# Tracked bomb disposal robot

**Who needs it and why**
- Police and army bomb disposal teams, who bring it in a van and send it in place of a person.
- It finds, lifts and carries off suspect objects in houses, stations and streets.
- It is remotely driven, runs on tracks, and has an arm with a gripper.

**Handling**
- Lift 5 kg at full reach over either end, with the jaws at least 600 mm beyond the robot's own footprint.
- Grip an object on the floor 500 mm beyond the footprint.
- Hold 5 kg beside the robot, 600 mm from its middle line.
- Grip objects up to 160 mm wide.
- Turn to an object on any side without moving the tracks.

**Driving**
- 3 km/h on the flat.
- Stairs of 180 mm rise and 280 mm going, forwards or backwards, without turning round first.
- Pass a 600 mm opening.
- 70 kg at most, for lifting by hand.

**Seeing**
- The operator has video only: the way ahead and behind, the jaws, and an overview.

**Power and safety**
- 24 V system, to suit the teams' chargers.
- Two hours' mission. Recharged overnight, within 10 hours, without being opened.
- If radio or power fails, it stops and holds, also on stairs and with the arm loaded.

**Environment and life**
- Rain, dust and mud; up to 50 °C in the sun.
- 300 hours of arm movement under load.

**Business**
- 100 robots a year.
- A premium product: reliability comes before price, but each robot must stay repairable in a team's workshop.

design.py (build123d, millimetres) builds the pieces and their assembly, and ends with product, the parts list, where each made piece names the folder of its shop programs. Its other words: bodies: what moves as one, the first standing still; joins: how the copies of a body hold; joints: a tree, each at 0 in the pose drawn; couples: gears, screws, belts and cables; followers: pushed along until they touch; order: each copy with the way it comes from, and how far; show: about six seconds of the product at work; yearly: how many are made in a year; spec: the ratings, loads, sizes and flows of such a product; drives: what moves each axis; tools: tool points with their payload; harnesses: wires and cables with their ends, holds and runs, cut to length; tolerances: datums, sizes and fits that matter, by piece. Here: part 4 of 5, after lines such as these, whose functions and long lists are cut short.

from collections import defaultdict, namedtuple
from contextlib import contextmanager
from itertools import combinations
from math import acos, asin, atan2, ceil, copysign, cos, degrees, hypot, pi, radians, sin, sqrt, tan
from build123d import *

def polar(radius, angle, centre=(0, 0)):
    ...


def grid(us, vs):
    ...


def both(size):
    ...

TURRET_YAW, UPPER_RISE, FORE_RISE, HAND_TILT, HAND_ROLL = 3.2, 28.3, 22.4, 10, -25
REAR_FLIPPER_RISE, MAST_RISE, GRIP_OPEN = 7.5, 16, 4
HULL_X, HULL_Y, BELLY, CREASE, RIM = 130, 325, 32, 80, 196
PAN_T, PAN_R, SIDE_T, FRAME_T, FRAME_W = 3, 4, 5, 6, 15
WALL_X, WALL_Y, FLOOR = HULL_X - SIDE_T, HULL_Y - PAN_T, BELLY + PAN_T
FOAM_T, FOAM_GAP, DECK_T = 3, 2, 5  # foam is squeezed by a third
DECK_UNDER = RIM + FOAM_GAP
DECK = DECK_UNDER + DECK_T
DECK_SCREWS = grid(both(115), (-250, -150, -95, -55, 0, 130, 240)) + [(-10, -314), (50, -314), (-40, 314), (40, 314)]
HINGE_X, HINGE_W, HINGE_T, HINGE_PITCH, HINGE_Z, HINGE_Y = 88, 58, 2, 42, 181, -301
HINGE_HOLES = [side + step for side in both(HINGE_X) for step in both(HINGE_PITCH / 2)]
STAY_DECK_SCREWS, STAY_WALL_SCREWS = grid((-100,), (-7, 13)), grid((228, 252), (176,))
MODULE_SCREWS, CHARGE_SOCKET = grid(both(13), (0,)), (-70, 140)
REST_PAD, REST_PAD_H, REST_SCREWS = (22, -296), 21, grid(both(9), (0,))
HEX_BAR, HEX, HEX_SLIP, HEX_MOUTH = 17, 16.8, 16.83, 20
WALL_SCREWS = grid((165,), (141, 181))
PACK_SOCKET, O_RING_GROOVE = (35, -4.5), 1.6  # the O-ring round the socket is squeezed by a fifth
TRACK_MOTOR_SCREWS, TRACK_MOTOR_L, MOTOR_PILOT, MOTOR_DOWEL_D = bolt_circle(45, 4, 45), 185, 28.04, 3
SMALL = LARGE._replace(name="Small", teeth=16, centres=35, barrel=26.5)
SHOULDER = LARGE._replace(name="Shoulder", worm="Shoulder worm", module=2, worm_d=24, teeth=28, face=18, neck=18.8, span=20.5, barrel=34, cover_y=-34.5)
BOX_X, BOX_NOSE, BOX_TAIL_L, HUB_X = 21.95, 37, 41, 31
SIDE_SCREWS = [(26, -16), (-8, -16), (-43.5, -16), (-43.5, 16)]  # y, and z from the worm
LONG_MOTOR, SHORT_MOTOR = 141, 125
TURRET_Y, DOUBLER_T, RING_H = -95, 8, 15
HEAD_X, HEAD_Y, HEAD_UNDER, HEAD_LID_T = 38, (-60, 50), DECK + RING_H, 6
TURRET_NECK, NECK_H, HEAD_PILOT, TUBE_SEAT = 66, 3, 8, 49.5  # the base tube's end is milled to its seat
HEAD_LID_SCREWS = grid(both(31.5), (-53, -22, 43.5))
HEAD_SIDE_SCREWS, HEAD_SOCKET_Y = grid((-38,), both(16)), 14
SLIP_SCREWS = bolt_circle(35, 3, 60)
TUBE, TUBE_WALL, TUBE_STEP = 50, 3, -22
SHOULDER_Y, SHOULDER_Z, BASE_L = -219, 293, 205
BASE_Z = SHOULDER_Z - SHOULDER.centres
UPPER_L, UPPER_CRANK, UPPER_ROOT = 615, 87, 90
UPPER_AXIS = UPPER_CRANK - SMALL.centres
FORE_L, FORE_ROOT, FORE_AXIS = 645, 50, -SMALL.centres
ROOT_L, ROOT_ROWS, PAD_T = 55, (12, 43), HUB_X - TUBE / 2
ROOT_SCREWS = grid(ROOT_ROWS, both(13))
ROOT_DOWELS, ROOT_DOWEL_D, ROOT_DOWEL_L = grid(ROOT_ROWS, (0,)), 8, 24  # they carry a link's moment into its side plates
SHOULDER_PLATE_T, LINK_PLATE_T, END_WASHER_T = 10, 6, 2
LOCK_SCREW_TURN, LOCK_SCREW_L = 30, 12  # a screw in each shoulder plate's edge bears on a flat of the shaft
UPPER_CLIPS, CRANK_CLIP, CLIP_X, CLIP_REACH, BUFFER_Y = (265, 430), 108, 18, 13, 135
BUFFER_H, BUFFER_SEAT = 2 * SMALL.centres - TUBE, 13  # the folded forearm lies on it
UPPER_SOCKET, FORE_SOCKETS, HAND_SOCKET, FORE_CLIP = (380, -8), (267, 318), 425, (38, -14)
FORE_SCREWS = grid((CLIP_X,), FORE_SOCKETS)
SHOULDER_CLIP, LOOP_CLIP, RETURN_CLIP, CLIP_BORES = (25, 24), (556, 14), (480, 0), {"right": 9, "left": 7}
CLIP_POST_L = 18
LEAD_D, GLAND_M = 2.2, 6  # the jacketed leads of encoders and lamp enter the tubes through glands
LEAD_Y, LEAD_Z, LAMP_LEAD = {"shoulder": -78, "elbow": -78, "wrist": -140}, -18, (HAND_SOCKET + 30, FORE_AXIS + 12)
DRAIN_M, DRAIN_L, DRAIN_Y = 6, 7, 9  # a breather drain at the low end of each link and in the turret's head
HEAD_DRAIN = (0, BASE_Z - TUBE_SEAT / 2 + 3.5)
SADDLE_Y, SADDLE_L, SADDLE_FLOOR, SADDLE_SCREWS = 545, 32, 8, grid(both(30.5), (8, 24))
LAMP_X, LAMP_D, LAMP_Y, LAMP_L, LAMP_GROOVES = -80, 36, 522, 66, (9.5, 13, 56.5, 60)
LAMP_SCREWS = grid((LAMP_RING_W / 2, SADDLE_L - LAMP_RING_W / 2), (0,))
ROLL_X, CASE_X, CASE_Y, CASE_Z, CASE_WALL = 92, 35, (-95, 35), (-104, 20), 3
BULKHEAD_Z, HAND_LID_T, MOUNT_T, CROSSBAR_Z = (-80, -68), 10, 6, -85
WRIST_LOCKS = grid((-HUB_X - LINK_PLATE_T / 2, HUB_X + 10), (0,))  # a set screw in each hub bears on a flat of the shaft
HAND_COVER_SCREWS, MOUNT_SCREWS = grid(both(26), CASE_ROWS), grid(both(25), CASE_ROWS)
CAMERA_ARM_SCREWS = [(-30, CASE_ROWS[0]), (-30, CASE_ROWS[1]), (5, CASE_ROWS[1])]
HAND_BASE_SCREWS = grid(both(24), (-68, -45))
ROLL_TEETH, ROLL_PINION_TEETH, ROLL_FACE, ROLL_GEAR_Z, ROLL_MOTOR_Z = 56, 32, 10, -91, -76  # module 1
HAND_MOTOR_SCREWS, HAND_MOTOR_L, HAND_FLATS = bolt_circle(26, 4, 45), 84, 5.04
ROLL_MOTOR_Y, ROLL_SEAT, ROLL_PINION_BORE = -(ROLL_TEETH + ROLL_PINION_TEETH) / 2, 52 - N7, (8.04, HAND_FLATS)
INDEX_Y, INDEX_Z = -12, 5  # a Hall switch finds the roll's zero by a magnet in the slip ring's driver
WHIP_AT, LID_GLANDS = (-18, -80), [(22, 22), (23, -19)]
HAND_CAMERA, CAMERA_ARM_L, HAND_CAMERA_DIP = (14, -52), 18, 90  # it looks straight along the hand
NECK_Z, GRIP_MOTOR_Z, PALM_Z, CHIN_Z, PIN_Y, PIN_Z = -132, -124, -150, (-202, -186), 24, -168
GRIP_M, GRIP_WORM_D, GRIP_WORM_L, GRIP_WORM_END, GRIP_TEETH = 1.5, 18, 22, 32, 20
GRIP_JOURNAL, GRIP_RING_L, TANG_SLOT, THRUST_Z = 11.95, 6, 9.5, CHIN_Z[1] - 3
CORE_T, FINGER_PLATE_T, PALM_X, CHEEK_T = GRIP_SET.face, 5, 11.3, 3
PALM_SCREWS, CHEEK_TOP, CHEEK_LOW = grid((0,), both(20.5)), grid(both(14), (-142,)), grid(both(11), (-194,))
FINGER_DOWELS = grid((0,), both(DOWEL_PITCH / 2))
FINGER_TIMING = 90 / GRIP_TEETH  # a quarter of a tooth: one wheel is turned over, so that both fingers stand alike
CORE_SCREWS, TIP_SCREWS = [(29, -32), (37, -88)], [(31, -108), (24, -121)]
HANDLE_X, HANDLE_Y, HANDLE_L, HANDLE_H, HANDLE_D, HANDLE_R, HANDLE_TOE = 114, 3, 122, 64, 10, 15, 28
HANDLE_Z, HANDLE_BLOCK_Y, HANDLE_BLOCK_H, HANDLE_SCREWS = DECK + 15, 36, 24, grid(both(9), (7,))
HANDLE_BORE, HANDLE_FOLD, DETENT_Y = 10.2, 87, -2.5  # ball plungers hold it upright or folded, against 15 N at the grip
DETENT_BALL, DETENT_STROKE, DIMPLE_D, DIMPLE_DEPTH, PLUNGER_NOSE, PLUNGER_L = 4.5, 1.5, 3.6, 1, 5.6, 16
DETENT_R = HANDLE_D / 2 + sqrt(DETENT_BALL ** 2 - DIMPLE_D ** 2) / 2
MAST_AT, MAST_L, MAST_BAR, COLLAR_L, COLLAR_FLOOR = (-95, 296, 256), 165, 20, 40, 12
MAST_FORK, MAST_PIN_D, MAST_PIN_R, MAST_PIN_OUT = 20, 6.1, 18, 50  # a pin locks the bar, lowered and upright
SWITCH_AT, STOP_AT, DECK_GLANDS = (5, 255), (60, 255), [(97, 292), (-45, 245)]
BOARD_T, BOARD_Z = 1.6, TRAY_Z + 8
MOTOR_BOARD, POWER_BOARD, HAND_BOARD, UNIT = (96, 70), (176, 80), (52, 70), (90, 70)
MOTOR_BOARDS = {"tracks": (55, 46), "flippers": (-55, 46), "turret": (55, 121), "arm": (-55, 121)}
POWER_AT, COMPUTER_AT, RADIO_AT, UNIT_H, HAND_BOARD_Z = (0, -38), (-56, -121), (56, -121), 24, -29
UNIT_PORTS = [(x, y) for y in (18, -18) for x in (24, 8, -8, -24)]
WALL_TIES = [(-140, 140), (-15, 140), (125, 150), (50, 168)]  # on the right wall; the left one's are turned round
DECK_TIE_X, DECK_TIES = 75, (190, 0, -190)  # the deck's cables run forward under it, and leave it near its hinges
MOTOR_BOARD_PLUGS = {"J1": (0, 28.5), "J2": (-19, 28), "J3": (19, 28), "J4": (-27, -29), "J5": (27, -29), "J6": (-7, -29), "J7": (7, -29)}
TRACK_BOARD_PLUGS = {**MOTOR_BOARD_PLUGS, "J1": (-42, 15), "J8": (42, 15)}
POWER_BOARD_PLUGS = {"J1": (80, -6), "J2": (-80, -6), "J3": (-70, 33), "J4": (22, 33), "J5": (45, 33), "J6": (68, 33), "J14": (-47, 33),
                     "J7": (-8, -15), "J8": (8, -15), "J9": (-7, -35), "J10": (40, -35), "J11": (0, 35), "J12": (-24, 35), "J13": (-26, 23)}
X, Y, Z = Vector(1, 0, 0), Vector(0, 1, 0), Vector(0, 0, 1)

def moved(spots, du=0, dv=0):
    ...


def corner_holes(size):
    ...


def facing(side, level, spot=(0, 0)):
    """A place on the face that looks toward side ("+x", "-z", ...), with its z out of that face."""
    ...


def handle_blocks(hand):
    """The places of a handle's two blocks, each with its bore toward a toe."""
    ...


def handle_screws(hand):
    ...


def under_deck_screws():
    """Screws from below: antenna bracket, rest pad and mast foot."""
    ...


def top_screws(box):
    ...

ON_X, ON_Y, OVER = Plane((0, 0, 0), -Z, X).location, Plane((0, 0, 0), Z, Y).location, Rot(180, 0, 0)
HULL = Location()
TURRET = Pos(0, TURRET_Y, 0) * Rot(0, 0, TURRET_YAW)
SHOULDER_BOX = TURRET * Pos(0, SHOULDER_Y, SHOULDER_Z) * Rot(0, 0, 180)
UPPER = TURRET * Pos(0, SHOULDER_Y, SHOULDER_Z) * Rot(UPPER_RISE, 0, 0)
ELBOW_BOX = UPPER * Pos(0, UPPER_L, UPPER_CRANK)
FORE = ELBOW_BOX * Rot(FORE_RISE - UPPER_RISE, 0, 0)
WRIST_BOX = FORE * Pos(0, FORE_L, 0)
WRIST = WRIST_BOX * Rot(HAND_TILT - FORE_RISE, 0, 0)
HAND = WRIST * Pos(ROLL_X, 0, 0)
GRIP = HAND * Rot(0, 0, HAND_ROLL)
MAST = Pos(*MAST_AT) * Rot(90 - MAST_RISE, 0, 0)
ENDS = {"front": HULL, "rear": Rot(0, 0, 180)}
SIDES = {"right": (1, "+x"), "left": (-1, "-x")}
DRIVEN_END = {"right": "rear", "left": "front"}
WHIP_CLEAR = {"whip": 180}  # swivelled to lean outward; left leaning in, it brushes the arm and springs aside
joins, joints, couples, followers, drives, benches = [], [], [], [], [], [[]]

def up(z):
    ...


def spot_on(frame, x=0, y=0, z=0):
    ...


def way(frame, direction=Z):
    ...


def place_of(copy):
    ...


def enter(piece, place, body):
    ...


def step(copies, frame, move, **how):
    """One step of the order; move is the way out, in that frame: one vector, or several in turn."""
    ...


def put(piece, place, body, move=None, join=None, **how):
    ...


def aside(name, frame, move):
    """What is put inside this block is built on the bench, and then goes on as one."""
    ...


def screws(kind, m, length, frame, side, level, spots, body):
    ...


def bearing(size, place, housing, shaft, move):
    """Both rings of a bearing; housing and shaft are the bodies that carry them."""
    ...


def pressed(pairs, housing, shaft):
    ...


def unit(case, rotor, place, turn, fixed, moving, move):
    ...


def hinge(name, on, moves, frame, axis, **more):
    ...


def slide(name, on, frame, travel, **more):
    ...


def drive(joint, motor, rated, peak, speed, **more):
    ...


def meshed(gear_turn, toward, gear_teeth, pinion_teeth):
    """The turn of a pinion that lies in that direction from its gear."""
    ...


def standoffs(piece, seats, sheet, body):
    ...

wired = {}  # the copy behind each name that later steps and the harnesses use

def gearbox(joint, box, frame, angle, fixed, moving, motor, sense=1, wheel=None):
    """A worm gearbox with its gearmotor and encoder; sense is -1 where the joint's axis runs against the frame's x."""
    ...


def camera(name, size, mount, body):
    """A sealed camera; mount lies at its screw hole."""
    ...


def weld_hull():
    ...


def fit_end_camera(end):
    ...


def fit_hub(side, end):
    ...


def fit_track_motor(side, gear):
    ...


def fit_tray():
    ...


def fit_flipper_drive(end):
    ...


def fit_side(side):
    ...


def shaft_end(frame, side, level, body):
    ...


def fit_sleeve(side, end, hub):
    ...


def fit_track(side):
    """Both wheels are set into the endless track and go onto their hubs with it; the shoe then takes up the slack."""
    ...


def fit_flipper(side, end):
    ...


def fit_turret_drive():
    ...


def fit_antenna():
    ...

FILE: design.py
def fit_deck():
    put("Deck gasket", up(RIM), "hull", Z * 60)
    step([enter("Gasket spacer", Pos(*spot, RIM), "hull") for spot in DECK_SCREWS], HULL, Z * 15)
    with aside("deck", HULL, Z * 160):
        put("Deck", up(DECK_UNDER), "hull")
        fit_turret_drive()
        fit_antenna()
        put("Rest pad", Pos(*REST_PAD, DECK), "hull", Z * 20)
        put("Mast foot", Pos(*MAST_AT), "hull", Z * 20)
        screws("Flush", 4, 16, HULL, "-z", DECK_UNDER, under_deck_screws(), "hull")
        wired["main switch"] = put("Main switch", Pos(*SWITCH_AT, DECK), "hull", Z * 40)
        wired["stop button"] = put("Stop button", Pos(*STOP_AT, DECK), "hull", Z * 40)
        for name, piece, at in zip(("antenna gland", "mast socket"), ("Small gland", "Deck socket"), DECK_GLANDS):
            wired[name] = put(piece, Pos(*at, DECK), "hull", Z * 15)
        for side, (hand, _) in SIDES.items():
            for k, y in enumerate(DECK_TIES, 1):
                place = facing("-z", DECK_UNDER, (hand * DECK_TIE_X, y)) * Rot(0, 0, 90)
                wired[f"{side} deck tie {k}"] = put("Tie mount", place, "hull", Z * 20, ("Deck-1", "glue"))
    screws("Cap", 4, 12, HULL, "+z", DECK, DECK_SCREWS, "hull")
    screws("Flush", 4, 10, HULL, "+z", DECK, STAY_DECK_SCREWS, "hull")
    step([enter("Deck hinge", Pos(x, -HULL_Y, DECK), "hull") for x in both(HINGE_X)], HULL, Z * 50)
    screws("Button", 4, 8, HULL, "-y", -HULL_Y - HINGE_T, grid(HINGE_HOLES, (HINGE_Z,)), "hull")
    screws("Cap", 4, 6, HULL, "+z", DECK + HINGE_T, grid(HINGE_HOLES, (HINGE_Y,)), "hull")


def fit_handle(side):
    hand, body = SIDES[side][0], f"{side} handle"
    pivot, balls = Pos(hand * HANDLE_X, HANDLE_Y, HANDLE_Z) * Rot(0, 0, 90 - 90 * hand), []
    with aside(body, HULL, Z * 100):
        handle = put("Handle", pivot, body)
        for k, block in enumerate(handle_blocks(hand), 1):
            put("Handle block", block, "hull", Y * 22)
            line, name = Plane((block * Pos(0, DETENT_Y, HANDLE_Z - DECK)).position, Z, X * -hand).location, f"{side} detent {k}"  # inboard, away from the track
            balls.append(unit("Ball plunger", "Plunger ball", line, 0, "hull", name, Z * 20)[1])
            slide(name, "hull", line * up(DETENT_R), [0, DETENT_STROKE])
            followers.append({"joint": name, "between": [balls[-1], handle], "toward": -1})
    screws("Flush", 4, 30, HULL, "+z", DECK + HANDLE_BLOCK_H, handle_screws(hand), "hull")
    hinge(body, "hull", body, pivot, -Y, range=[-86, 99], holds_by=[balls[0], handle])


def fit_mast():
    with aside("camera mast", HULL, Z * 100):
        camera("mast camera", "Short", MAST * Plane((0, 0, MAST_L + COLLAR_L), -X, Y).location, "mast")
        put("Mast stud", MAST * up(MAST_L + COLLAR_L + 7.5), "mast", -Z * 15)
        put("Mast collar", MAST * up(MAST_L), "mast", -Z * 60)
        bar = wired["mast bar"] = put("Mast bar", MAST, "mast", -Z * 20)
    screws("Cap", 8, 40, MAST, "+x", MAST_FORK, [(0, 0)], "hull")
    pin = MAST * facing("+x", MAST_FORK, (0, MAST_PIN_R))
    put("Lock pin", pin, "mast pin", Z * MAST_PIN_OUT)
    slide("mast pin", "hull", pin, [0, MAST_PIN_OUT], loose=True)
    hinge("mast", "hull", "mast", MAST, -X, range=[0, 90 - MAST_RISE], holds_by=["Lock pin-1", bar], after={"mast pin": MAST_PIN_OUT})


def close_tube(joint, piece, box, frame, body):
    """The tube slides over the gearbox, in sealant, while draw cords bring the wires' free ends out through its holes."""
    put(piece, frame, body, -Y * 260)
    wired[f"{joint} gland"] = put("Lead gland", frame * facing("-x", -TUBE / 2, (LEAD_Y[joint], LEAD_Z - box.centres)), body, Z * 10)
    for hand, side in SIDES.values():
        screws("Button", 4, 10, frame, side, hand * TUBE / 2, moved(SIDE_SCREWS, 0, -box.centres), body)
    screws("Cap", 4, 8, frame, "+z", TUBE / 2 - box.centres, top_screws(box), body)


def fit_socket(name, place, body, frame, way_out):
    """A wired socket is drawn into its hole from inside, without turning; way_out leads to the open end, in that frame."""
    wired[f"{name} socket"] = enter("Socket", place, body)
    step([wired[f"{name} socket"]], frame, [Vector(way(frame.inverse() * place, -Z * 20)), way_out])
    put("Socket nut", place, body, Z * 15)


def close_root(frame, body):
    wired[f"{body} root"] = put("Root block", frame, body, -Y * 65)
    put("Breather drain", frame * facing("-z", -TUBE / 2, (0, DRAIN_Y)), body, Z * 15)


def plug_in(name, place, body, way_out=None, low=False):
    """A socket with its angled plug; the cable leaves along the place's x. Where there is no way out inside, it is fitted from the front."""
    if way_out is None:
        wired[f"{name} socket"] = put("Tube socket", place, body, Z * 15)
    else:
        fit_socket(name, place, body, HULL, way_out)
    if low:
        wired[f"{name} plug"] = put("Low plug", place, body, Z * 15)
    else:
        plug = put("Plug", place, body, Z * 15)
        wired[f"{name} plug"] = put("Plug boot", place, body, Z * 10, (plug, "press"))


def clip(name, piece, place, body, raised=False):
    if raised:
        put("Clip post", place, body, Z * 15)
        place *= up(CLIP_POST_L)
    wired[name] = put(piece, place, body, Z * 20)
    screws("Cap", 3, 4, place, "+z", 1, [(0, 0)], body)


def fit_side_plates(piece, thickness, frame, root, body, screw, shaft):
    for hand, side in SIDES.values():
        put("Link pad", frame * Pos(hand * (HUB_X - PAD_T / 2) - PAD_T / 2, *root), body, X * hand * 20)
        put(piece, frame * Pos(hand * (HUB_X + thickness / 2) - thickness / 2, 0, 0), body, X * hand * 25, (shaft, "glue"))
        screws("Button", 6, screw, frame, side, hand * (HUB_X + thickness), moved(ROOT_SCREWS, *root), body)
        for spot in moved(ROOT_DOWELS, *root):
            put("Root dowel", frame * facing(side, hand * (HUB_X + thickness - ROOT_DOWEL_L), spot), body, Z * 30, (wired[f"{body} root"], "press"))
        shaft_end(frame, side, hand * (HUB_X + thickness), body)


def fit_base():
    with aside("base tube", HULL, Z * 100):
        motor = gearbox("shoulder", SHOULDER, SHOULDER_BOX, -UPPER_RISE, "turret", "upper arm", "Heavy gearmotor", sense=-1)
        put("Shoulder shaft", UPPER * ON_X, "upper arm", Z * 90, (wired["shoulder wheel"], "glue"))
        close_tube("shoulder", "Base tube", SHOULDER, SHOULDER_BOX, "turret")
    for name, (hand, side) in SIDES.items():
        screws("Button", 4, 16, TURRET, side, hand * HEAD_X, moved(HEAD_SIDE_SCREWS, 0, BASE_Z), "turret")
        plug_in(f"{name} turret", TURRET * facing(side, hand * HEAD_X, (HEAD_SOCKET_Y, BASE_Z)) * Rot(0, 0, 180 - 10 * hand), "turret", Z * 50)
    put("Breather drain", TURRET * facing("+y", HEAD_Y[1], HEAD_DRAIN), "turret", Z * 15)
    put("Turret lid", TURRET * up(BASE_Z + TUBE_SEAT / 2), "turret", Z * 20)
    screws("Button", 5, 16, TURRET, "+z", BASE_Z + TUBE_SEAT / 2 + HEAD_LID_T, HEAD_LID_SCREWS, "turret")
    hinge("shoulder", "turret", "upper arm", UPPER, X, range=[-UPPER_RISE, 180 - UPPER_RISE])
    # the gearhead gives 16 N m in a full lift at full reach, 20 at the joint's rating and 23 at its peak
    drive("shoulder", motor, 240, 280, 10)  # 0.177 N m at 7,500 rpm, 156:1 at 72 % and 28:1 at 44 % give 245 N m


def fit_upper_arm():
    body, top = "upper arm", UPPER_AXIS + TUBE / 2
    with aside("upper arm tube", UPPER, Z * 100):
        motor = gearbox("elbow", SMALL, ELBOW_BOX, FORE_RISE - UPPER_RISE, body, "forearm", "Heavy gearmotor")
        put("Elbow shaft", FORE * ON_X, "forearm", Z * 90, (wired["elbow wheel"], "glue"))
        close_tube("elbow", "Upper arm tube", SMALL, ELBOW_BOX, body)
        plug_in("elbow", UPPER * facing("-x", -TUBE / 2, (UPPER_SOCKET[0], UPPER_AXIS + UPPER_SOCKET[1])), body, low=True)
        close_root(UPPER * Pos(0, UPPER_ROOT, UPPER_AXIS), body)
        put("Rubber buffer", UPPER * Pos(0, BUFFER_Y, top), body, Z * 15)
        screws("Cap", 4, 20, UPPER, "+z", top + BUFFER_SEAT, [(0, BUFFER_Y)], body)
    fit_side_plates("Shoulder plate", SHOULDER_PLATE_T, UPPER, (UPPER_ROOT, UPPER_AXIS), body, 30, "Shoulder shaft-1")
    edges = grid(both(HUB_X + SHOULDER_PLATE_T / 2), (0,))
    screws("Cap", 5, LOCK_SCREW_L, UPPER * Rot(LOCK_SCREW_TURN, 0, 0), "+z", HEX / 2 + LOCK_SCREW_L, edges, body)
    clip("loop clip", "Small clip", UPPER * up(UPPER_AXIS) * facing("-x", -TUBE / 2, LOOP_CLIP) * Rot(0, 0, -105), body, raised=True)
    clip("return clip", "Small clip", UPPER * up(UPPER_AXIS) * facing("-x", -TUBE / 2, RETURN_CLIP) * Rot(0, 0, 90), body, raised=True)
    for side, (hand, face) in SIDES.items():
        piece = "Large clip" if hand > 0 else "Small clip"
        on_plate = UPPER * facing(face, hand * (HUB_X + SHOULDER_PLATE_T), SHOULDER_CLIP) * Rot(0, 0, -40 * hand)
        clip(f"{side} shoulder clip", piece, on_plate, body, raised=hand < 0)
        for k, (x, y) in enumerate([(HUB_X + SHOULDER_PLATE_T / 2, CRANK_CLIP)] + grid((CLIP_X,), UPPER_CLIPS)):
            clip(f"{side} clip {k + 1}", piece, UPPER * Pos(hand * x, y, top) * Rot(0, 0, 90 - 90 * hand), body)
    hinge("elbow", body, "forearm", FORE, X, range=[-2, 180 + UPPER_RISE - FORE_RISE], after=WHIP_CLEAR)
    drive("elbow", motor, 120, 160, 18)  # 0.177 N m at 7,500 rpm, 156:1 at 72 % and 16:1 at 44 % give 140 N m


def fit_forearm():
    body, saddle = "forearm", FORE * Pos(0, SADDLE_Y, FORE_AXIS)
    with aside("forearm tube", FORE, Z * 100):
        motor = gearbox("wrist", SMALL, WRIST_BOX, HAND_TILT - FORE_RISE, body, "hand", "Light gearmotor")
        close_tube("wrist", "Forearm tube", SMALL, WRIST_BOX, body)
        wired["lamp gland"] = put("Lead gland", FORE * facing("-x", -TUBE / 2, LAMP_LEAD), body, Z * 10)
        for name, y, turn in zip(("forearm", "aim"), FORE_SOCKETS, (180, -35)):
            plug_in(name, FORE * facing("+x", TUBE / 2, (y, FORE_AXIS)) * Rot(0, 0, turn), body)
        plug_in("hand", FORE * facing("-x", -TUBE / 2, (HAND_SOCKET, FORE_AXIS)) * Rot(0, 0, 25), body)
        screws("Cap", 3, 4, FORE, "+z", FORE_AXIS + TUBE / 2, FORE_SCREWS, body)  # they close the threads for an accessory's cable clips
        close_root(FORE * Pos(0, FORE_ROOT, FORE_AXIS), body)
    fit_side_plates("Elbow plate", LINK_PLATE_T, FORE, (FORE_ROOT, FORE_AXIS), body, 25, "Elbow shaft-1")
    clip("elbow clip", "Large clip", FORE * facing("+x", HUB_X + LINK_PLATE_T, FORE_CLIP) * Rot(0, 0, -100), body)
    lamp = FORE * Plane((LAMP_X, LAMP_Y, FORE_AXIS), X, Y).location
    with aside("saddle", FORE, [-Y * 22, -Z * 80]):
        camera("aim camera", "Long", saddle * Plane((0, 10, -TUBE / 2 - SADDLE_FLOOR), -X, -Y).location, body)
        put("Saddle", saddle, body, Z * 20)
        screws("Flush", 6, 16, saddle, "+z", -TUBE / 2, [(0, 10)], body)
        barrel_body = put("Lamp body", lamp, body, Z * 70)
        wired["lamp"] = put("LED spot", lamp, body, -Z * 20, (barrel_body, "glue"))
        put("Round window", lamp * up(-2), body, -Z * 20, (barrel_body, "glue"))
        put("Lamp bezel", lamp, body, -Z * 20, (barrel_body, "press"))
        screws("Cap", 5, 16, saddle, "-x", LAMP_X - LAMP_D / 2 - 16, LAMP_SCREWS, body)
    put("Saddle cap", saddle * up(TUBE / 2), body, Z * 20)
    screws("Cap", 4, 16, saddle, "+z", TUBE / 2 + 8, SADDLE_SCREWS, body)
    straight = 90 + FORE_RISE - HAND_TILT
    hinge("wrist", body, "hand", WRIST, X, range=[straight - 120, straight + 120], after=WHIP_CLEAR)
    drive("wrist", motor, 42, 85, 20)  # 0.072 N m at 8,000 rpm, 150:1 at 72 % and 16:1 at 44 % give 55 N m


def build_roll_drive():
    base = put("Hand base", HAND, "hand")
    lower = bearing("6808", HAND * up(CASE_Z[0]), "hand", "gripper", -Z * 15)
    with aside("roll spindle", HAND, -Z * 65):
        spindle = put("Roll spindle", GRIP, "gripper")
        grip_motor = unit("Hand gearmotor", "Hand gearmotor shaft", GRIP * up(GRIP_MOTOR_Z) * OVER, -GRIP_TEETH * GRIP_OPEN,
                          "gripper", "grip worm", -Z * 90)
        screws("Flush", 3, 12, GRIP, "-z", NECK_Z, HAND_MOTOR_SCREWS, "gripper")
    pressed([lower], base, spindle)
    put("Roll spacer", GRIP * up(ROLL_GEAR_Z - 6), "gripper", Z * 55)
    put("Roll key", GRIP * Pos(17.5, 0, ROLL_GEAR_Z), "gripper", [X * 4, Z * 50])
    gear = put("Roll gear", GRIP * up(ROLL_GEAR_Z), "gripper", Z * 50)
    put("Roll spacer", GRIP * up(ROLL_GEAR_Z + ROLL_FACE), "gripper", Z * 40)
    line, turn = HAND * Pos(0, ROLL_MOTOR_Y, 0), meshed(HAND_ROLL, -90, ROLL_TEETH, ROLL_PINION_TEETH)
    with aside("hand bulkhead", HAND, Z * 60):
        bulkhead = put("Hand bulkhead", HAND, "hand")
        pressed([bearing("6808", HAND * up(BULKHEAD_Z[1] - 7), "hand", "gripper", Z * 15)], bulkhead, spindle)
        roll_motor = unit("Hand gearmotor", "Hand gearmotor shaft", line * up(ROLL_MOTOR_Z) * OVER, -turn, "hand", "roll pinion", -Z * 35)
        screws("Flush", 3, 8, line, "-z", BULKHEAD_Z[0], HAND_MOTOR_SCREWS, "hand")
        at = line * up(ROLL_GEAR_Z + ROLL_FACE) * Rot(0, 0, turn) * OVER
        pinion = put("Roll pinion", at, "roll pinion", Z * 25)
        screws("Set", 4, 6, at, "+y", 8.5, [(0, 13.5)], "roll pinion")
    screws("Cap", 4, 20, HAND, "+z", BULKHEAD_Z[1], HAND_BASE_SCREWS, "hand")
    put("Circlip", GRIP * up(BULKHEAD_Z[1] + 0.05), "gripper", Z * 75, (spindle, "snap"))
    wired["roll motor"], wired["grip motor"] = roll_motor[0], grip_motor[0]
    hinge("roll", "hand", "gripper", HAND * up(ROLL_GEAR_Z), Z)
    hinge("roll pinion", "hand", "roll pinion", line * up(ROLL_MOTOR_Z), Z)
    couples.append({"follows": "roll pinion", "drive": "roll", "ratio": -ROLL_TEETH / ROLL_PINION_TEETH, "between": [pinion, gear]})
    drive("roll", roll_motor, 12, 16, 57)  # 0.045 N m at 5,300 rpm, 318:1 at 50 % and 1.75:1 at 97 %
    drive("grip", grip_motor, 28, 40, 5)  # the same through 20:1 at 40 %, shared by two fingers: 200 N at the grip point
    return put("Slip ring driver", GRIP, "gripper", Z * 70, (grip_motor[0], "glue"))


def build_hand():
    body, driver = "hand", build_roll_drive()
    put("Index magnet", GRIP * facing("-y", -6, (0, INDEX_Z)), "gripper", Z * 8, (driver, "glue"))
    with aside("hand lid", HAND, Z * 40):
        lid = put("Hand lid", HAND, body)
        wired["index switch"] = put("Index switch", HAND * Pos(0, INDEX_Y, CASE_Z[1] - HAND_LID_T), body, -Z * 15, (lid, "glue"))
        top = HAND * up(CASE_Z[1])
        wired["hand slip ring"], wired["hand slip ring rotor"] = unit("Hand slip ring", "Hand slip ring rotor", top, 0, body, "gripper", Z * 30)
        joins.append([wired["hand slip ring rotor"], driver, "glue"])  # silicone
        screws("Button", 3, 8, top, "+z", 3, SLIP_SCREWS, body)
        for name, piece, at in zip(("hand camera lid gland", "slip ring gland"), ("Long gland", "Narrow gland"), LID_GLANDS):
            wired[name] = put(piece, top * Pos(*at), body, Z * 15)
        whip = top * Pos(*WHIP_AT) * Rot(0, 0, 178)
        aerial = unit("Whip base", "Whip", whip, 0, body, "whip", Z * 20)
    wired["whip"] = aerial[0]
    hinge("whip", body, "whip", whip * up(10), Z, holds_by=aerial)
    put("Hand case", HAND, body, -Z * 160)
    with aside("hand mount", HAND, -X * 20):
        mount = put("Hand mount", HAND, body)
        wired["wrist shaft"] = put("Hollow shaft", WRIST * ON_X * up(-HUB_X - LINK_PLATE_T), body, -Z * 35, (mount, "glue"))
        put("Crossbar", WRIST * up(CROSSBAR_Z) * ON_X * up(-HUB_X), body, -Z * 20)
        screws("Flush", 6, 16, HAND, "+x", -CASE_X, [(0, CROSSBAR_Z)], body)
    screws("Button", 4, 16, HAND, "-x", -CASE_X - MOUNT_T, MOUNT_SCREWS, body)
    with aside("hand camera", HAND, X * 20):
        back = Vector(0, *polar(1, 180 - HAND_CAMERA_DIP))
        camera("hand camera", "Short", HAND * Plane((CASE_X + CAMERA_ARM_L, *HAND_CAMERA), X.cross(back), back).location, body)
        put("Camera arm", HAND * Pos(CASE_X, 0, 0), body, -X * 20)
        screws("Flush", 6, 25, HAND, "-x", CASE_X, [HAND_CAMERA], body)
    screws("Button", 4, 16, HAND, "+x", CASE_X + 5, CAMERA_ARM_SCREWS, body)


def close_hand():
    body = "hand"
    with aside("hand cover", HAND, -Y * 60):
        cover, board = put("Hand cover", HAND * Pos(0, CASE_Y[0], 0), body), HAND * facing("+y", CASE_Y[0] - 2, (0, HAND_BOARD_Z))
        standoffs("Hand standoff", [board * Pos(*spot) for spot in corner_holes(HAND_BOARD)], cover, body)
        wired["hand board"] = put("Hand board", board * up(6), body, Z * 15)
        screws("Button", 3, 6, board, "+z", 6 + BOARD_T, corner_holes(HAND_BOARD), body)
    screws("Button", 4, 12, HAND, "-y", CASE_Y[0] - 2, HAND_COVER_SCREWS, body)


def build_finger(joint, body, frame, hand):
    with aside(body, frame, Y * 50):
        tooth = Vector(0, *polar(1, 180 - hand * FINGER_TIMING))
        wheel = put("Finger wheel", frame * Plane((0, 0, 0), tooth, X * hand).location, body)
        dowels = [enter("Dowel", frame * facing("+x", -10, spot), body) for spot in FINGER_DOWELS]
        step(dowels, frame, X * 25)
        joins.extend([dowel, wheel, "press"] for dowel in dowels)
        put("Finger plate", frame * Pos(-CORE_T / 2 - FINGER_PLATE_T, 0, 0), body, -X * 15)
        put("Finger core", frame * Pos(-CORE_T / 2, 0, 0), body, X * 20)
        put("Finger tip", frame, body, -Z * 50)
        put("Finger plate", frame * Pos(CORE_T / 2, 0, 0), body, X * 15)
        for out, side in SIDES.values():
            screws("Button", 4, 10, frame, side, out * (CORE_T / 2 + FINGER_PLATE_T), CORE_SCREWS + TIP_SCREWS, body)
    put("Finger pin", frame * facing("+x", -PALM_X - CHEEK_T), "gripper", Z * 45)
    hinge(joint, "gripper", body, frame, X, range=[-6.3 - GRIP_OPEN, 30 - GRIP_OPEN])
    return wheel


def build_gripper():
    body, pin = "gripper", Pos(0, PIN_Y, PIN_Z) * Rot(GRIP_OPEN, 0, 0)
    with aside("palm", GRIP, -Z * 25):
        put("Worm bush", GRIP * up(PALM_Z - 2), body, -Z * 15, (put("Palm block", GRIP, body), "press"))
        put("Thrust washer", GRIP * up(PALM_Z - 3.05), "grip worm", -Z * 15)  # spreads the thrust of opening over the bush's flange
        worm = put("Grip worm", GRIP * up(PIN_Z) * Rot(0, 0, GRIP_TEETH * GRIP_OPEN), "grip worm", -Z * 30)
        put("Grip fork ring", GRIP * up(PIN_Z + GRIP_WORM_END - GRIP_RING_L), "grip worm", Z * 15, (worm, "glue"))
    screws("Flush", 4, 30, GRIP, "-z", PALM_Z, PALM_SCREWS, body)
    with aside("chin", GRIP, -Z * 25):
        put("Chin bush", GRIP * up(THRUST_Z - 8.5), body, Z * 15, (put("Chin block", GRIP, body), "press"))
        unit("Thrust bearing", "Thrust bearing washer", GRIP * up(THRUST_Z), 0, body, "grip worm", Z * 15)  # takes the worm's thrust in a grip
    first = build_finger("grip", "first finger", GRIP * pin, 1)
    second = build_finger("second finger", "second finger", GRIP * Rot(0, 0, 180) * pin, -1)
    for hand, side in SIDES.values():
        put("Cheek plate", GRIP * Pos(hand * (PALM_X + CHEEK_T / 2) - CHEEK_T / 2, 0, 0), body, X * hand * 20)
        screws("Button", 4, 12, GRIP, side, hand * (PALM_X + CHEEK_T), CHEEK_TOP + CHEEK_LOW, body)
        screws("Button", 5, 8, GRIP, side, hand * (PALM_X + CHEEK_T), grid(both(PIN_Y), (PIN_Z,)), body)
    hinge("grip worm", body, "grip worm", GRIP * up(PIN_Z), Z)
    couples.append({"follows": "grip worm", "drive": "grip", "ratio": GRIP_TEETH, "between": [worm, first]})
    couples.append({"follows": "second finger", "drive": "grip worm", "ratio": 1 / GRIP_TEETH, "between": [second, worm]})


def fit_hand():
    with aside("hand", WRIST, X * 90):
        build_hand()
        build_gripper()
    outside = -HUB_X - LINK_PLATE_T
    joins.append([wired["wrist shaft"], wired["wrist wheel"], "glue"])
    put("Wrist plate", WRIST * Pos(outside, 0, 0), "hand", -X * 20, (wired["wrist shaft"], "glue"))
    screws("Set", 3, 10, WRIST, "-y", -HEX / 2 - 10, WRIST_LOCKS, "hand")
    screws("Button", 6, 16, WRIST, "-x", outside, [(0, CROSSBAR_Z)], "hand")
    wired["wrist entry"] = put("Wrist entry", WRIST * facing("-x", outside) * Rot(0, 0, -90), "hand", Z * 20)
    close_hand()


def build_robot():
    weld_hull()
    for end in ENDS:
        fit_end_camera(end)
    charge = facing("+y", HULL_Y, CHARGE_SOCKET)
    fit_socket("charge", charge, "hull", HULL, -Y * 30)
    put("Socket cap", charge, "hull", Z * 15)
    hubs = {(side, end): fit_hub(side, end) for side in SIDES for end in ENDS}
    for side, end in DRIVEN_END.items():
        fit_track_motor(side, hubs[side, end][1])
    fit_tray()
    for side, (hand, _) in SIDES.items():
        for k, at in enumerate(WALL_TIES, 1):
            place = Rot(0, 0, 90 - 90 * hand) * facing("-x", WALL_X, at)
            wired[f"{side} tie {k}"] = put("Tie mount", place, "hull", [Z * 40, -Y * 90], (f"{side.title()} side-1", "glue"))
    for end in ENDS:
        fit_flipper_drive(end)
    put("Deck stay", HULL, "hull", [-Z * 15, X * 25, Z * 80])
    screws("Flush", 4, 10, HULL, "-x", -HULL_X, STAY_WALL_SCREWS, "hull")
    screws("Button", 4, 6, HULL, "+x", HULL_X, WALL_SCREWS, "hull")  # they close the threads for an accessory's bracket
    for side in SIDES:
        fit_side(side)
        for end in ENDS:
            fit_sleeve(side, end, hubs[side, end][0])
        fit_track(side)
        for end in ENDS:
            fit_flipper(side, end)
    fit_deck()
    fit_base()
    for side in SIDES:
        fit_handle(side)
    fit_mast()
    fit_upper_arm()
    fit_forearm()
    fit_hand()


build_robot()


# ---------------------------------------------------------------- wiring
# Rails: two packs of 25.2 V, never in parallel: each has its own 30 A fuse, DC relay and bus on the power board.
#   Right bus: right track (fuse 25 A, AWG10), arm board and turret board (10 A each).
#   Left bus: left track (25 A, AWG10), flippers board (15 A, AWG14 and AWG16 silicone, good for 21 A) and hand board (2 A: its two motors run one at a time).
#   A track motor takes 12.5 A at its rated torque and 31 A at its peak, which its board allows for 10 s; the fuse bears that for minutes.
#   RUN, 24 V, 1.5 A, through main switch, stop button and the computer's watchdog: it precharges both buses, then closes their relays,
#   and feeds the brake coils and the motor boards' logic. Without it the bridges open and the brakes close, also downhill.
#   The precharge has its own switch, which opens as the relays close, after 0.4 s: 5 J at most in a resistor, even into a short.
#   The computer reads both buses, and drops RUN when a pack cuts out.
#   12 V, from either pack by diodes, through the main switch only: computer and hull cameras (2 A), radio (1 A), arm cameras and lamps (1 A).
#   The charging socket in the tail reaches each pack through a diode and a 3 A fuse.
# Drivers: track board - both track motors, their encoders and spring brakes; flippers board - front and rear flippers;
#   turret board - turret and shoulder; arm board - elbow and wrist, each with the encoder on its output;
#   hand board - roll and grip, each with its encoder and current sense, and the roll's index switch. The grip finds its zero by closing gently.
# One twisted RS-485 pair runs from the computer through the boards and the turret's slip ring to the hand board.
# Both arm cameras have their own coax, whose screen carries no motor current.

FREE_LENGTHS = {  # mm between the ends and holds of each harness, in the order of its runs
    "right battery": [165], "left battery": [165], "flippers supply": [135], "arm supply": [230], "turret supply": [210],
    "right track supply": [130], "left track supply": [150], "charging": [195, 130, 195],
    "electronics": [95], "radio supply": [80], "radio link": [85], "bus 1": [75], "bus 2": [120], "bus 3": [110], "bus 4": [120],
    "left track": [150, 115, 130, 165, 145], "right track": [205, 290], "front flippers": [175, 140, 80, 145], "rear flippers": [165, 140, 80, 225],
    "turret motor": [215, 200, 215, 130, 215], "turret encoder": [140, 210, 80, 260],
    "front camera": [210], "front lamp": [85], "rear camera": [235, 130, 160], "rear lamp": [85],
    "main switch": [105, 200, 200, 335], "stop button": [62, 200, 200, 340], "antenna": [165, 130, 200, 200, 290],
    "mast lead": [95, 200, 200, 260], "mast camera": [48, 195, 165],
    "slip ring stator": [44, 230, 65, 110, 105, 110, 115, 85, 75, 225, 100, 235],
    "slip ring rotor": [98, 76, 46, 46, 100, 219],
    "right arm cable": [256, 105, 160, 166, 280, 205], "left arm cable": [268, 107, 160, 166, 130, 215, 82], "upper arm": [170, 96, 300],
    "forearm": [175, 125, 175, 270, 55, 75, 128, 159, 127], "aim camera": [170, 85], "wrist cable": [328], "hand supply": [172, 68],
    "roll motor": [85], "roll index": [116], "grip stator": [52, 116], "grip rotor": [40], "whip": [75],
    "hand camera lead": [73, 155], "hand camera": [114, 48], "jaw lamp": [78],
}
harnesses, LABEL = [], "a numbered label on plug and socket"
TALL_PLUG, LOW_PLUG = (26, 0, 48), (22, 0, 16)  # where the cable leaves each kind of plug
WIDE_CUPS = {"mm2": 6}  # XT60H plugs

class Harness:
    """Ends and holds are given in their own piece's coordinates, the points of a run in the harness's frame."""

    def __init__(self, name, after, frame=HULL):
        self.frame, self.lengths = frame, iter(FREE_LENGTHS.get(name, ()))
        self.ends, self.holds, self.runs, self.wires, self.cables = {}, {}, [], [], []
        harnesses.append({"name": name, "after": after, **{key: vars(self)[key] for key in ("ends", "holds", "runs", "wires", "cables")}})

    def board(self, name, board, reference, **more):
        self.ends[name] = {"board": wired[f"{board} board"], "ref": reference, "keyed": LABEL, **more}

    def end(self, name, part, by, at, out=Z, row=X, ways=0, **more):
        """ways: so many leads or solder cups, in a square pattern."""
        place, side = place_of(wired[part]), ceil(sqrt(ways))
        self.ends[name] = {"on": wired[part], "by": by, "at": spot_on(place, *at), "out": way(place, out), "row": way(place, row), **more}
        if ways:
            steps = [2 * k - side + 1 for k in range(side)]
            spots = sorted(grid(steps, steps), key=lambda spot: hypot(*spot))[:ways]
            self.ends[name]["pins"] = {str(k): spot_on(place, *(Vector(at) + row * u + out.cross(row) * v)) for k, (u, v) in enumerate(spots, 1)}

    def port(self, name, part, by, number):
        self.end(name, part, by, (*UNIT_PORTS[number], UNIT_H + 3), row=Y, keyed=LABEL)

    def motor(self, joint, length, by="lead"):
        self.end("motor", f"{joint} motor", by, (0, 0, -length), -Z, pitch=4)

    def encoder(self, joint, out, by="lead"):
        self.end("encoder", f"{joint} encoder", by, out * 20 + Z * 3.5, out, Z.cross(out), pitch=1.2)

    def camera(self, name):
        self.end("camera", f"{name} camera", "lead", (-5, 6, 10), pitch=1.2)

    def socket(self, name, ways):
        self.end(name, f"{name} socket", "solder", (0, 0, -5), -Z, ways=ways)

    def plug(self, name, at=TALL_PLUG):
        self.end(name, f"{name} socket", "M12 17", at, X, Y, drawn=wired[f"{name} plug"], amps=7, mm2=1, keyed="its own key position")

    def hold(self, name, at=(0, 0, 6), along=Z, how="by"):
        place = place_of(wired[name])
        self.holds[name] = {how: wired[name], "at": spot_on(place, *at), "along": way(place, along)}
        return name

    def tie(self, name):
        return self.hold(name, (0, 0, 8), X, "tie")

    def clip(self, name, side):
        return self.hold(name, (CLIP_REACH, 0, CLIP_BORES[side] / 2 + 1), Y)

    def fork(self, name, at, along):
        self.holds[name] = {"at": spot_on(self.frame, *at), "along": way(self.frame, along)}
        return name

    def dab(self, name, copy, at, along, **more):
        self.fork(name, at, along)
        self.holds[name].update(by="glue", on=copy, **more)
        return name

    def run(self, first, *stops, **more):
        via, points = [first], []
        for stop in stops:
            if isinstance(stop, str):
                via, points = via + [next(self.lengths, 0), *points, stop], []
            else:
                points.append(spot_on(self.frame, *stop))
        self.runs.append({"via": via, **more})

    def connect(self, start, end, cores, first=1, other=1):
        """Cores of (net, size and colour, amps) between two ends, from those pins on."""
        self.wires += [[net, f"{start}.{first + k}", f"{end}.{other + k}", *rest] for k, (net, *rest) in enumerate(cores)]

    def cable(self, start, end, kind, d, cores, first=1, other=1):
        """The same under one jacket; a core names its size only where it differs from the cable's."""
        cores = [[net, str(first + k), str(other + k), *rest] for k, (net, *rest) in enumerate(cores)]
        self.cables.append({"kind": f"{len(cores)}x{kind} cable", "d": d, "from": start, "to": end, "cores": cores})

    def coax(self, start, end, nets, first=1, other=1):
        self.cable(start, end, "0.08 FEP coax", 1.9, cores(nets, "", "black yellow", 0.4), first, other)

    def video(self, start, end, ground="GND"):
        self.cable(start, end, "0.14 PUR", 3.8, cores(f"+12V {ground} VIDEO", "", "red black yellow", 0.3))


def cores(nets, size, colours, amps=0.05):
    return [(net, f"{colour} {size}" if "mm2" in size else f"{size} {colour}".strip(), amps) for net, colour in zip(nets.split(), colours.split())]


def motor_pair(channel, size="AWG18 PTFE", amps=6):
    return cores(f"M{channel}A M{channel}B", size, "red black", amps)


def encoder_leads(channel, size="AWG26 PTFE"):
    return cores(f"+5V GND E{channel}A", size, "orange black white")


def bus_leads(size=""):
    return cores("BUS_A BUS_B", size, "green blue") + cores("GND RUN", size, "black orange", 0.8)


def hand_leads(size="AWG26 PTFE"):
    return cores("+24V GND", size, "red black", 1.6) + cores("+12V", size, "brown", 0.6)


def hand_motor_leads(channel, size=""):
    return motor_pair(channel, size, 1) + cores(f"+5V GND E{channel}A E{channel}B", size, "orange black white grey")


def hand_way(loom, start, end, first, other, size="AWG26 PTFE"):
    """The hand's seven ways: its supplies, the twisted bus, and its camera's coax."""
    loom.connect(start, end, hand_leads(size), first, other)
    loom.cable(start, end, *PAIR, bus_leads()[:2], first + 3, other + 3)
    loom.coax(start, end, "VGND VIDEO", first + 5, other + 5)


LOOMED = "Short shaft tube-2"  # the hull is wired once its last drive is in
THIN, PAIR = ("0.08 FEP", LEAD_D), ("0.08 FEP twisted flex", 1.9)


def wire_supply():
    for k, (side, (hand, _)) in enumerate(SIDES.items(), 1):
        loom = Harness(f"{side} battery", "Radio-1")  # long enough to be unplugged outside the wall
        loom.end("pack", f"{side} battery", "XT60", (-hand * (SIDE_T + 2), *PACK_SOCKET), X * -hand, Y, **WIDE_CUPS)
        loom.board("power", "power", f"J{k}", **WIDE_CUPS)
        loom.run("pack", (hand * 78, -24, 108), (hand * 52, -20, 106), (hand * 42, -40, 112), (hand * 62, -54, 114), "power")
        loom.connect("pack", "power", cores(f"GND PACK{k}", "AWG10 silicone", "black red", 26))
    feeds = (("flippers", "J3", "flippers", "J1", "+24V", 14, 14), ("arm", "J4", "arm", "J1", "+24V", 14, 9), ("turret", "J5", "turret", "J1", "+24V", 14, 9),
             ("right track", "J6", "tracks", "J8", "+24V2", 10, 12.5), ("left track", "J14", "tracks", "J1", "+24V", 10, 12.5))
    for k, (name, outlet, board, inlet, rail, gauge, amps) in enumerate(feeds, 1):
        loom, cups = Harness(f"{name} supply", "Radio-1"), WIDE_CUPS if gauge == 10 else {}
        (x, y), = moved([(TRACK_BOARD_PLUGS if board == "tracks" else MOTOR_BOARD_PLUGS)[inlet]], *MOTOR_BOARDS[board])
        loom.board("power", "power", outlet, **cups)
        loom.board("drive", board, inlet, **cups)
        loom.run("power", (POWER_BOARD_PLUGS[outlet][0], 6, 110), (x, y - 10, 110), "drive")
        loom.connect("power", "drive", cores(f"GND DRIVE{k}>{rail}", f"AWG{gauge} silicone", "black red", amps))
    loom = Harness("charging", LOOMED)
    loom.socket("charge", 4)
    loom.board("power", "power", "J13")
    loom.run("charge", (-76, 270, 146), (-105, 210, 146), loom.tie("left tie 1"), loom.tie("left tie 2"), (-100, -48, 140), (-50, -34, 108), "power")
    loom.cable("charge", "power", "0.34 PUR", 4.7, cores("CHARGE1 GND GND CHARGE2", "", "red black blue orange", 2.5))
    loom = Harness("electronics", "Radio-1")
    loom.board("power", "power", "J9")
    loom.port("computer", "computer", "JST PH 7", 0)
    loom.run("power", (-18, -80, 108), "computer")
    loom.cable("power", "computer", "0.2 twisted", 4.5, cores("LOGIC12>+12V GND", "", "red black", 1.4) + cores("ENABLE", "", "white")
               + bus_leads()[:2] + cores("SENSE1 SENSE2", "", "grey violet"))
    loom = Harness("radio supply", "Radio-1")
    loom.board("power", "power", "J10")
    loom.port("radio", "radio", "JST PH 2", 2)
    loom.run("power", (44, -86, 104), "radio")
    loom.cable("power", "radio", "0.14 PUR", 3, cores("RADIO12>+12V GND", "", "red black", 0.5))
    loom = Harness("radio link", "Radio-1")
    loom.port("computer", "computer", "JST PH 4", 4)
    loom.port("radio", "radio", "JST PH 4", 7)
    loom.run("computer", (0, -140, 100), "radio")
    loom.cable("computer", "radio", "0.14 twisted", 3.5, cores("TX+ TX- RX+ RX-", "", "orange white green grey"))
    hops = (("power", "J12", "flippers", "J6"), ("flippers", "J7", "tracks", "J6"), ("tracks", "J7", "turret", "J7"), ("turret", "J6", "arm", "J7"))
    for k, (hop, top) in enumerate(zip(hops, ((-43, 12, 88), (0, 25, 84), (67, 55, 92), (0, 100, 84))), 1):
        loom = Harness(f"bus {k}", "Radio-1")
        loom.board("from", *hop[:2])
        loom.board("to", *hop[2:])
        loom.run("from", top, "to")
        loom.cable("from", "to", "0.14 twisted", 3.5, bus_leads())


def drive_loom(name, board, channel, **cups):
    loom = Harness(name, LOOMED)
    loom.board("bridge", board, f"J{1 + channel}", **cups)
    loom.board("input", board, f"J{3 + channel}")
    return loom


def under_deck(loom, side, first=1):
    """The ties that take a cable forward under the deck; the loop after them lets the deck open by 45 degrees."""
    ties = [loom.tie(f"{side} deck tie {k}") for k in range(first, 4)]
    return ties[:-1] + [(SIDES[side][0] * DECK_TIE_X, TURRET_Y, 182)] * (first < 3) + ties[-1:]


def wire_hull_drives():
    for channel, side in enumerate(("left", "right"), 1):
        loom = drive_loom(f"{side} track", "tracks", channel, **WIDE_CUPS)
        loom.end("motor", f"{side} track motor", "lead", (0, 30, 60 - TRACK_MOTOR_L), Y, Z, pitch=6)
        loom.end("encoder", f"{side} track motor", "lead", (0, 30, 20 - TRACK_MOTOR_L), Y, Z, pitch=1.5)
        if side == "left":
            near, far = loom.tie("right tie 1"), loom.tie("right tie 2")
            loom.run("motor", (55, -198, 135), (110, -175, 140), near)
            loom.run("encoder", (85, -198, 128), (112, -175, 140), near)
            loom.run(near, far, cover="ties")
            loom.run(far, (105, 20, 135), (45, 45, 116), "bridge")
            loom.run(far, (108, 12, 125), "input")
        else:
            loom.run("motor", (-15, 180, 125), (30, 110, 114), (68, 84, 104), "bridge", cover="twisted")
            loom.run("encoder", (-45, 180, 128), (25, 90, 118), (75, 28, 96), "input")
        loom.connect("bridge", "motor", motor_pair(channel, "AWG10 silicone", 12.5))
        loom.cable("input", "encoder", "0.14 PUR", 4.2,
                   cores(f"+5V GND E{channel}A E{channel}B FEED{channel} BRAKE{channel}", "", "orange black white grey red blue", 0.3))
    for channel, (end, side, sign) in enumerate((("front", "left", -1), ("rear", "right", 1)), 1):
        loom = drive_loom(f"{end} flippers", "flippers", channel)
        loom.motor(f"{end} flippers", LONG_MOTOR)
        loom.encoder(f"{end} flippers", -X)
        loom.run("motor", (-72, 40, 128) if sign < 0 else (35, 35, 135), "bridge", cover="twisted")
        ties = [loom.tie(f"{side} tie {k}") for k in (3, 4)]
        onward = [(-105, -5, 135)] if sign < 0 else [(90, 15, 150), (0, 12, 126)]
        loom.run("encoder", (sign * 96, sign * 215, 112), (sign * 108, sign * 172, 128), *ties, *onward, "input")
        loom.connect("bridge", "motor", motor_pair(channel, "AWG16 silicone", 7))
        loom.cable("input", "encoder", "0.14 PUR", 3.2, encoder_leads(channel, ""))
    loom = Harness("turret motor", "Deck gasket-1")
    loom.board("bridge", "turret", "J2")
    loom.motor("turret", SHORT_MOTOR)
    loom.run("motor", (42, 125, 172), (60, 140, 178), (76, 118, 182), *under_deck(loom, "right", 2), (84, -232, 176), (104, -222, 150),
             loom.tie("right tie 1"), loom.tie("right tie 2"), (100, 40, 116), (45, 125, 104), "bridge")
    loom.cable("bridge", "motor", "0.75 PUR", 5, motor_pair(1, "", 3))
    loom = Harness("turret encoder", "Deck gasket-1")
    loom.board("input", "turret", "J4")
    loom.encoder("turret", -Y)
    loom.run("encoder", (-42, TURRET_Y, 193), (-64, -108, 183), *under_deck(loom, "left", 3), (-80, -240, 182), (-100, -240, 176), (-110, -180, 170),
             loom.tie("left tie 3"), loom.tie("left tie 4"), (-95, 5, 158), (-25, 70, 130), "input")
    loom.cable("input", "encoder", "0.14 PUR", 3.2, encoder_leads(1, ""))


def wire_hull_fittings():
    for end, port in (("front", 5), ("rear", 3)):
        loom = Harness(f"{end} camera", LOOMED)
        loom.end("camera", f"{end} camera", "JST PH 3", (0, 5, 10))
        loom.port("computer", "computer", "JST PH 3", port)
        route = [(-8, -240, 160), (-38, -165, 118)] if end == "front" else [
            (-30, 260, 165), (-105, 215, 150), loom.tie("left tie 1"), loom.tie("left tie 2"), (-108, -70, 128), (-88, -98, 108)]
        loom.run("camera", *route, "computer")
        loom.video("camera", "computer")
        loom = Harness(f"{end} lamp", wired[f"{end} infrared"], ENDS[end])
        loom.end("lamp", f"{end} infrared", "lead", (0, 0, 0), -Z, pitch=1.5)
        loom.end("camera", f"{end} camera", "JST SH 2", (0, -7, 10))
        loom.run("lamp", (0, -298, 131), (0, -289, 148), "camera", cover="twisted")
        loom.connect("lamp", "camera", cores("LAMP GND", "AWG28", "red black", 0.2))
    for name, reference, side, nets in (("main switch", "J7", "left", "MAIN VSW"), ("stop button", "J8", "right", "ARMED STOP")):
        loom, hand = Harness(name, "Deck gasket-1"), SIDES[side][0]
        loom.end("switch", name, "spade 2.8", (0, -7, -DECK_T - 11), -Y, pitch=5)
        loom.board("power", "power", reference)
        loom.run("switch", *under_deck(loom, side), (hand * 56, -226, 182), (hand * 32, -205, 140), (hand * 26, -150, 104), (hand * 24, -85, 104), "power")
        loom.cable("power", "switch", "0.25 PUR", 3.8, cores(nets, "", "red orange", 1.5))
    loom = Harness("antenna", "Deck gasket-1")
    loom.end("antenna", "antenna", "lead", (0, 0, -10), -Z)
    loom.port("radio", "radio", "SMA", 0)
    loom.run("antenna", (163, 348, 238), (125, 343, 228), (100, 315, 236), loom.hold("antenna gland"), (92, 265, 176), *under_deck(loom, "right"),
             (70, -240, 172), (72, -215, 132), (80, -140, 136), "radio")
    loom.cables.append({"kind": "coax", "d": 3.6, "from": "antenna", "to": "radio"})
    loom.ends["radio"]["fitted_in_place"] = True
    loom = Harness("mast lead", "Deck gasket-1")
    loom.end("socket", "mast socket", "lead", (0, 0, -DECK_T - 2), -Z, pitch=1.5)
    loom.port("computer", "computer", "JST PH 3", 6)
    loom.run("socket", (-56, 228, 168), *under_deck(loom, "left"), (-52, -232, 180), (-34, -205, 140), (-52, -165, 112), "computer")
    loom.video("socket", "computer")
    loom.ends["computer"]["fitted_in_place"] = True
    loom = Harness("mast camera", "Lock pin-1")
    loom.camera("mast")
    loom.end("deck", "mast socket", "M8 3", (0, 0, 10), fitted_in_place=True)
    loom.run("camera", loom.hold("mast camera gland"), (-86, 110, 378), loom.hold("mast bar", (0, MAST_BAR / 2 + 2, 85), how="tie"), (-78, 275, 296),
             (-50, 262, 300), "deck")
    loom.video("camera", "deck")


def wire_slip_ring():
    """Ways 1 to 5: shoulder, 6 to 10: elbow, 11 to 15: wrist, 16 to 22: hand, 23 and 24: aiming camera."""
    loom = Harness("slip ring stator", "Deck gasket-1")
    loom.end("ring", "turret slip ring", "lead", (0, -12.5, 22), -Y, ways=24)
    near, middle, far = loom.fork("near", (0, -40, 106), Y), loom.fork("middle", (0, 60, 104), Y), loom.fork("far", (0, 120, 108), Y)
    loom.run("ring", near, (-4, -16, 130), (-10, -8, 168), (-10, 26, 168), (-4, 36, 128), middle, far, cover="ties")
    for k, (board, channel) in enumerate((("turret", 2), ("arm", 1), ("arm", 2))):
        x, y = moved([MOTOR_BOARD_PLUGS[f"J{1 + channel}"]], *MOTOR_BOARDS[board])[0]
        loom.board(f"bridge {k}", board, f"J{1 + channel}")
        loom.board(f"input {k}", board, f"J{3 + channel}")
        loom.run(far, (0.7 * x, y + 4, 110), f"bridge {k}", cover="twisted")
        loom.run(middle, (0.7 * x, 88, 94), f"input {k}")
        loom.connect(f"bridge {k}", "ring", motor_pair(channel), 1, 5 * k + 1)
        loom.cable(f"input {k}", "ring", *THIN, encoder_leads(channel, ""), 1, 5 * k + 3)
    loom.board("power", "power", "J11")
    loom.board("bus", "arm", "J6")
    loom.port("computer", "computer", "JST PH 4", 1)
    loom.run(near, (14, -12, 140), (34, -30, 136), (20, -34, 100), "power")
    loom.run(middle, (-45, 86, 98), "bus")
    loom.run(near, (-14, 12, 128), (-36, 4, 128), (-46, -60, 108), "computer")
    loom.connect("power", "ring", [(net, *rest) for net, (_, *rest) in zip(("HAND>+24V", "GND", "ARM12>+12V"), hand_leads())], 1, 16)
    loom.cable("bus", "ring", *PAIR, bus_leads()[:2], 1, 19)
    loom.coax("computer", "ring", "VGND VIDEO", 1, 21)
    loom.coax("computer", "ring", "GND VIDEO", 3, 23)

    loom = Harness("slip ring rotor", wired["left turret socket"], TURRET)
    loom.end("ring", "turret slip ring rotor", "lead", (0, 0, -20), -Z, ways=24)
    loom.motor("shoulder", LONG_MOTOR, "JST VH 2")
    loom.ends["motor"]["fitted_in_place"] = True
    loom.socket("left turret", 5)
    loom.socket("right turret", 14)
    fork = loom.fork("fork", (0, 1, BASE_Z - 15), Z)
    loom.run("ring", fork)
    loom.run(fork, (0, 14, BASE_Z - 4), (0, 22, BASE_Z + 8), (0, 8, BASE_Z + 10), "motor")
    for side, (hand, _) in SIDES.items():
        loom.run(fork, (hand * 10, 10, BASE_Z - 2), f"{side} turret")
    lead_in(loom, "shoulder", SHOULDER, SHOULDER_BOX, BASE_L, (19, 12, BASE_Z - 18), (15, 26, BASE_Z - 13), (6, 24, BASE_Z - 3),
            (1, 9, BASE_Z - 2), fork)
    loom.connect("ring", "motor", motor_pair(2))
    loom.cable("ring", "encoder", *THIN, encoder_leads(2, ""), 3)
    loom.connect("ring", "left turret", motor_pair(1) + encoder_leads(1), 6)
    loom.connect("ring", "right turret", motor_pair(2, amps=3) + encoder_leads(2), 11)
    hand_way(loom, "ring", "right turret", 16, 6)
    loom.coax("ring", "right turret", "GND VIDEO", 23, 13)


def lead_in(loom, joint, box, frame, reach, *onward):
    """An encoder's lead runs in a corner past the motor, and is soldered on once it has been threaded out through its gland."""
    y, z, gland = LEAD_Y[joint], LEAD_Z - box.centres, f"{joint} gland"
    outside = [(-27.5, -31, -5), (-28.5, -40, -22), (-38, -54, z + 8), (-45, -68, z)] + [(-45, y + 10, z)] * (y < -100)
    inside = [(-14, y - 9, z - 1), (-18, y - 35, z - 1), (-18.5, -reach, z - 0.5)]
    outside, inside = [[(loom.frame.inverse() * frame * Pos(at)).position for at in points] for points in (outside, inside)]
    loom.encoder(joint, -X, "solder")
    loom.run("encoder", *outside, loom.hold(gland, (0, 0, 3.5)), *inside, *onward, dressed=True)
    if joint != "shoulder":
        loom.ends["encoder"]["after"] = loom.holds[gland]["after"] = wired[gland]
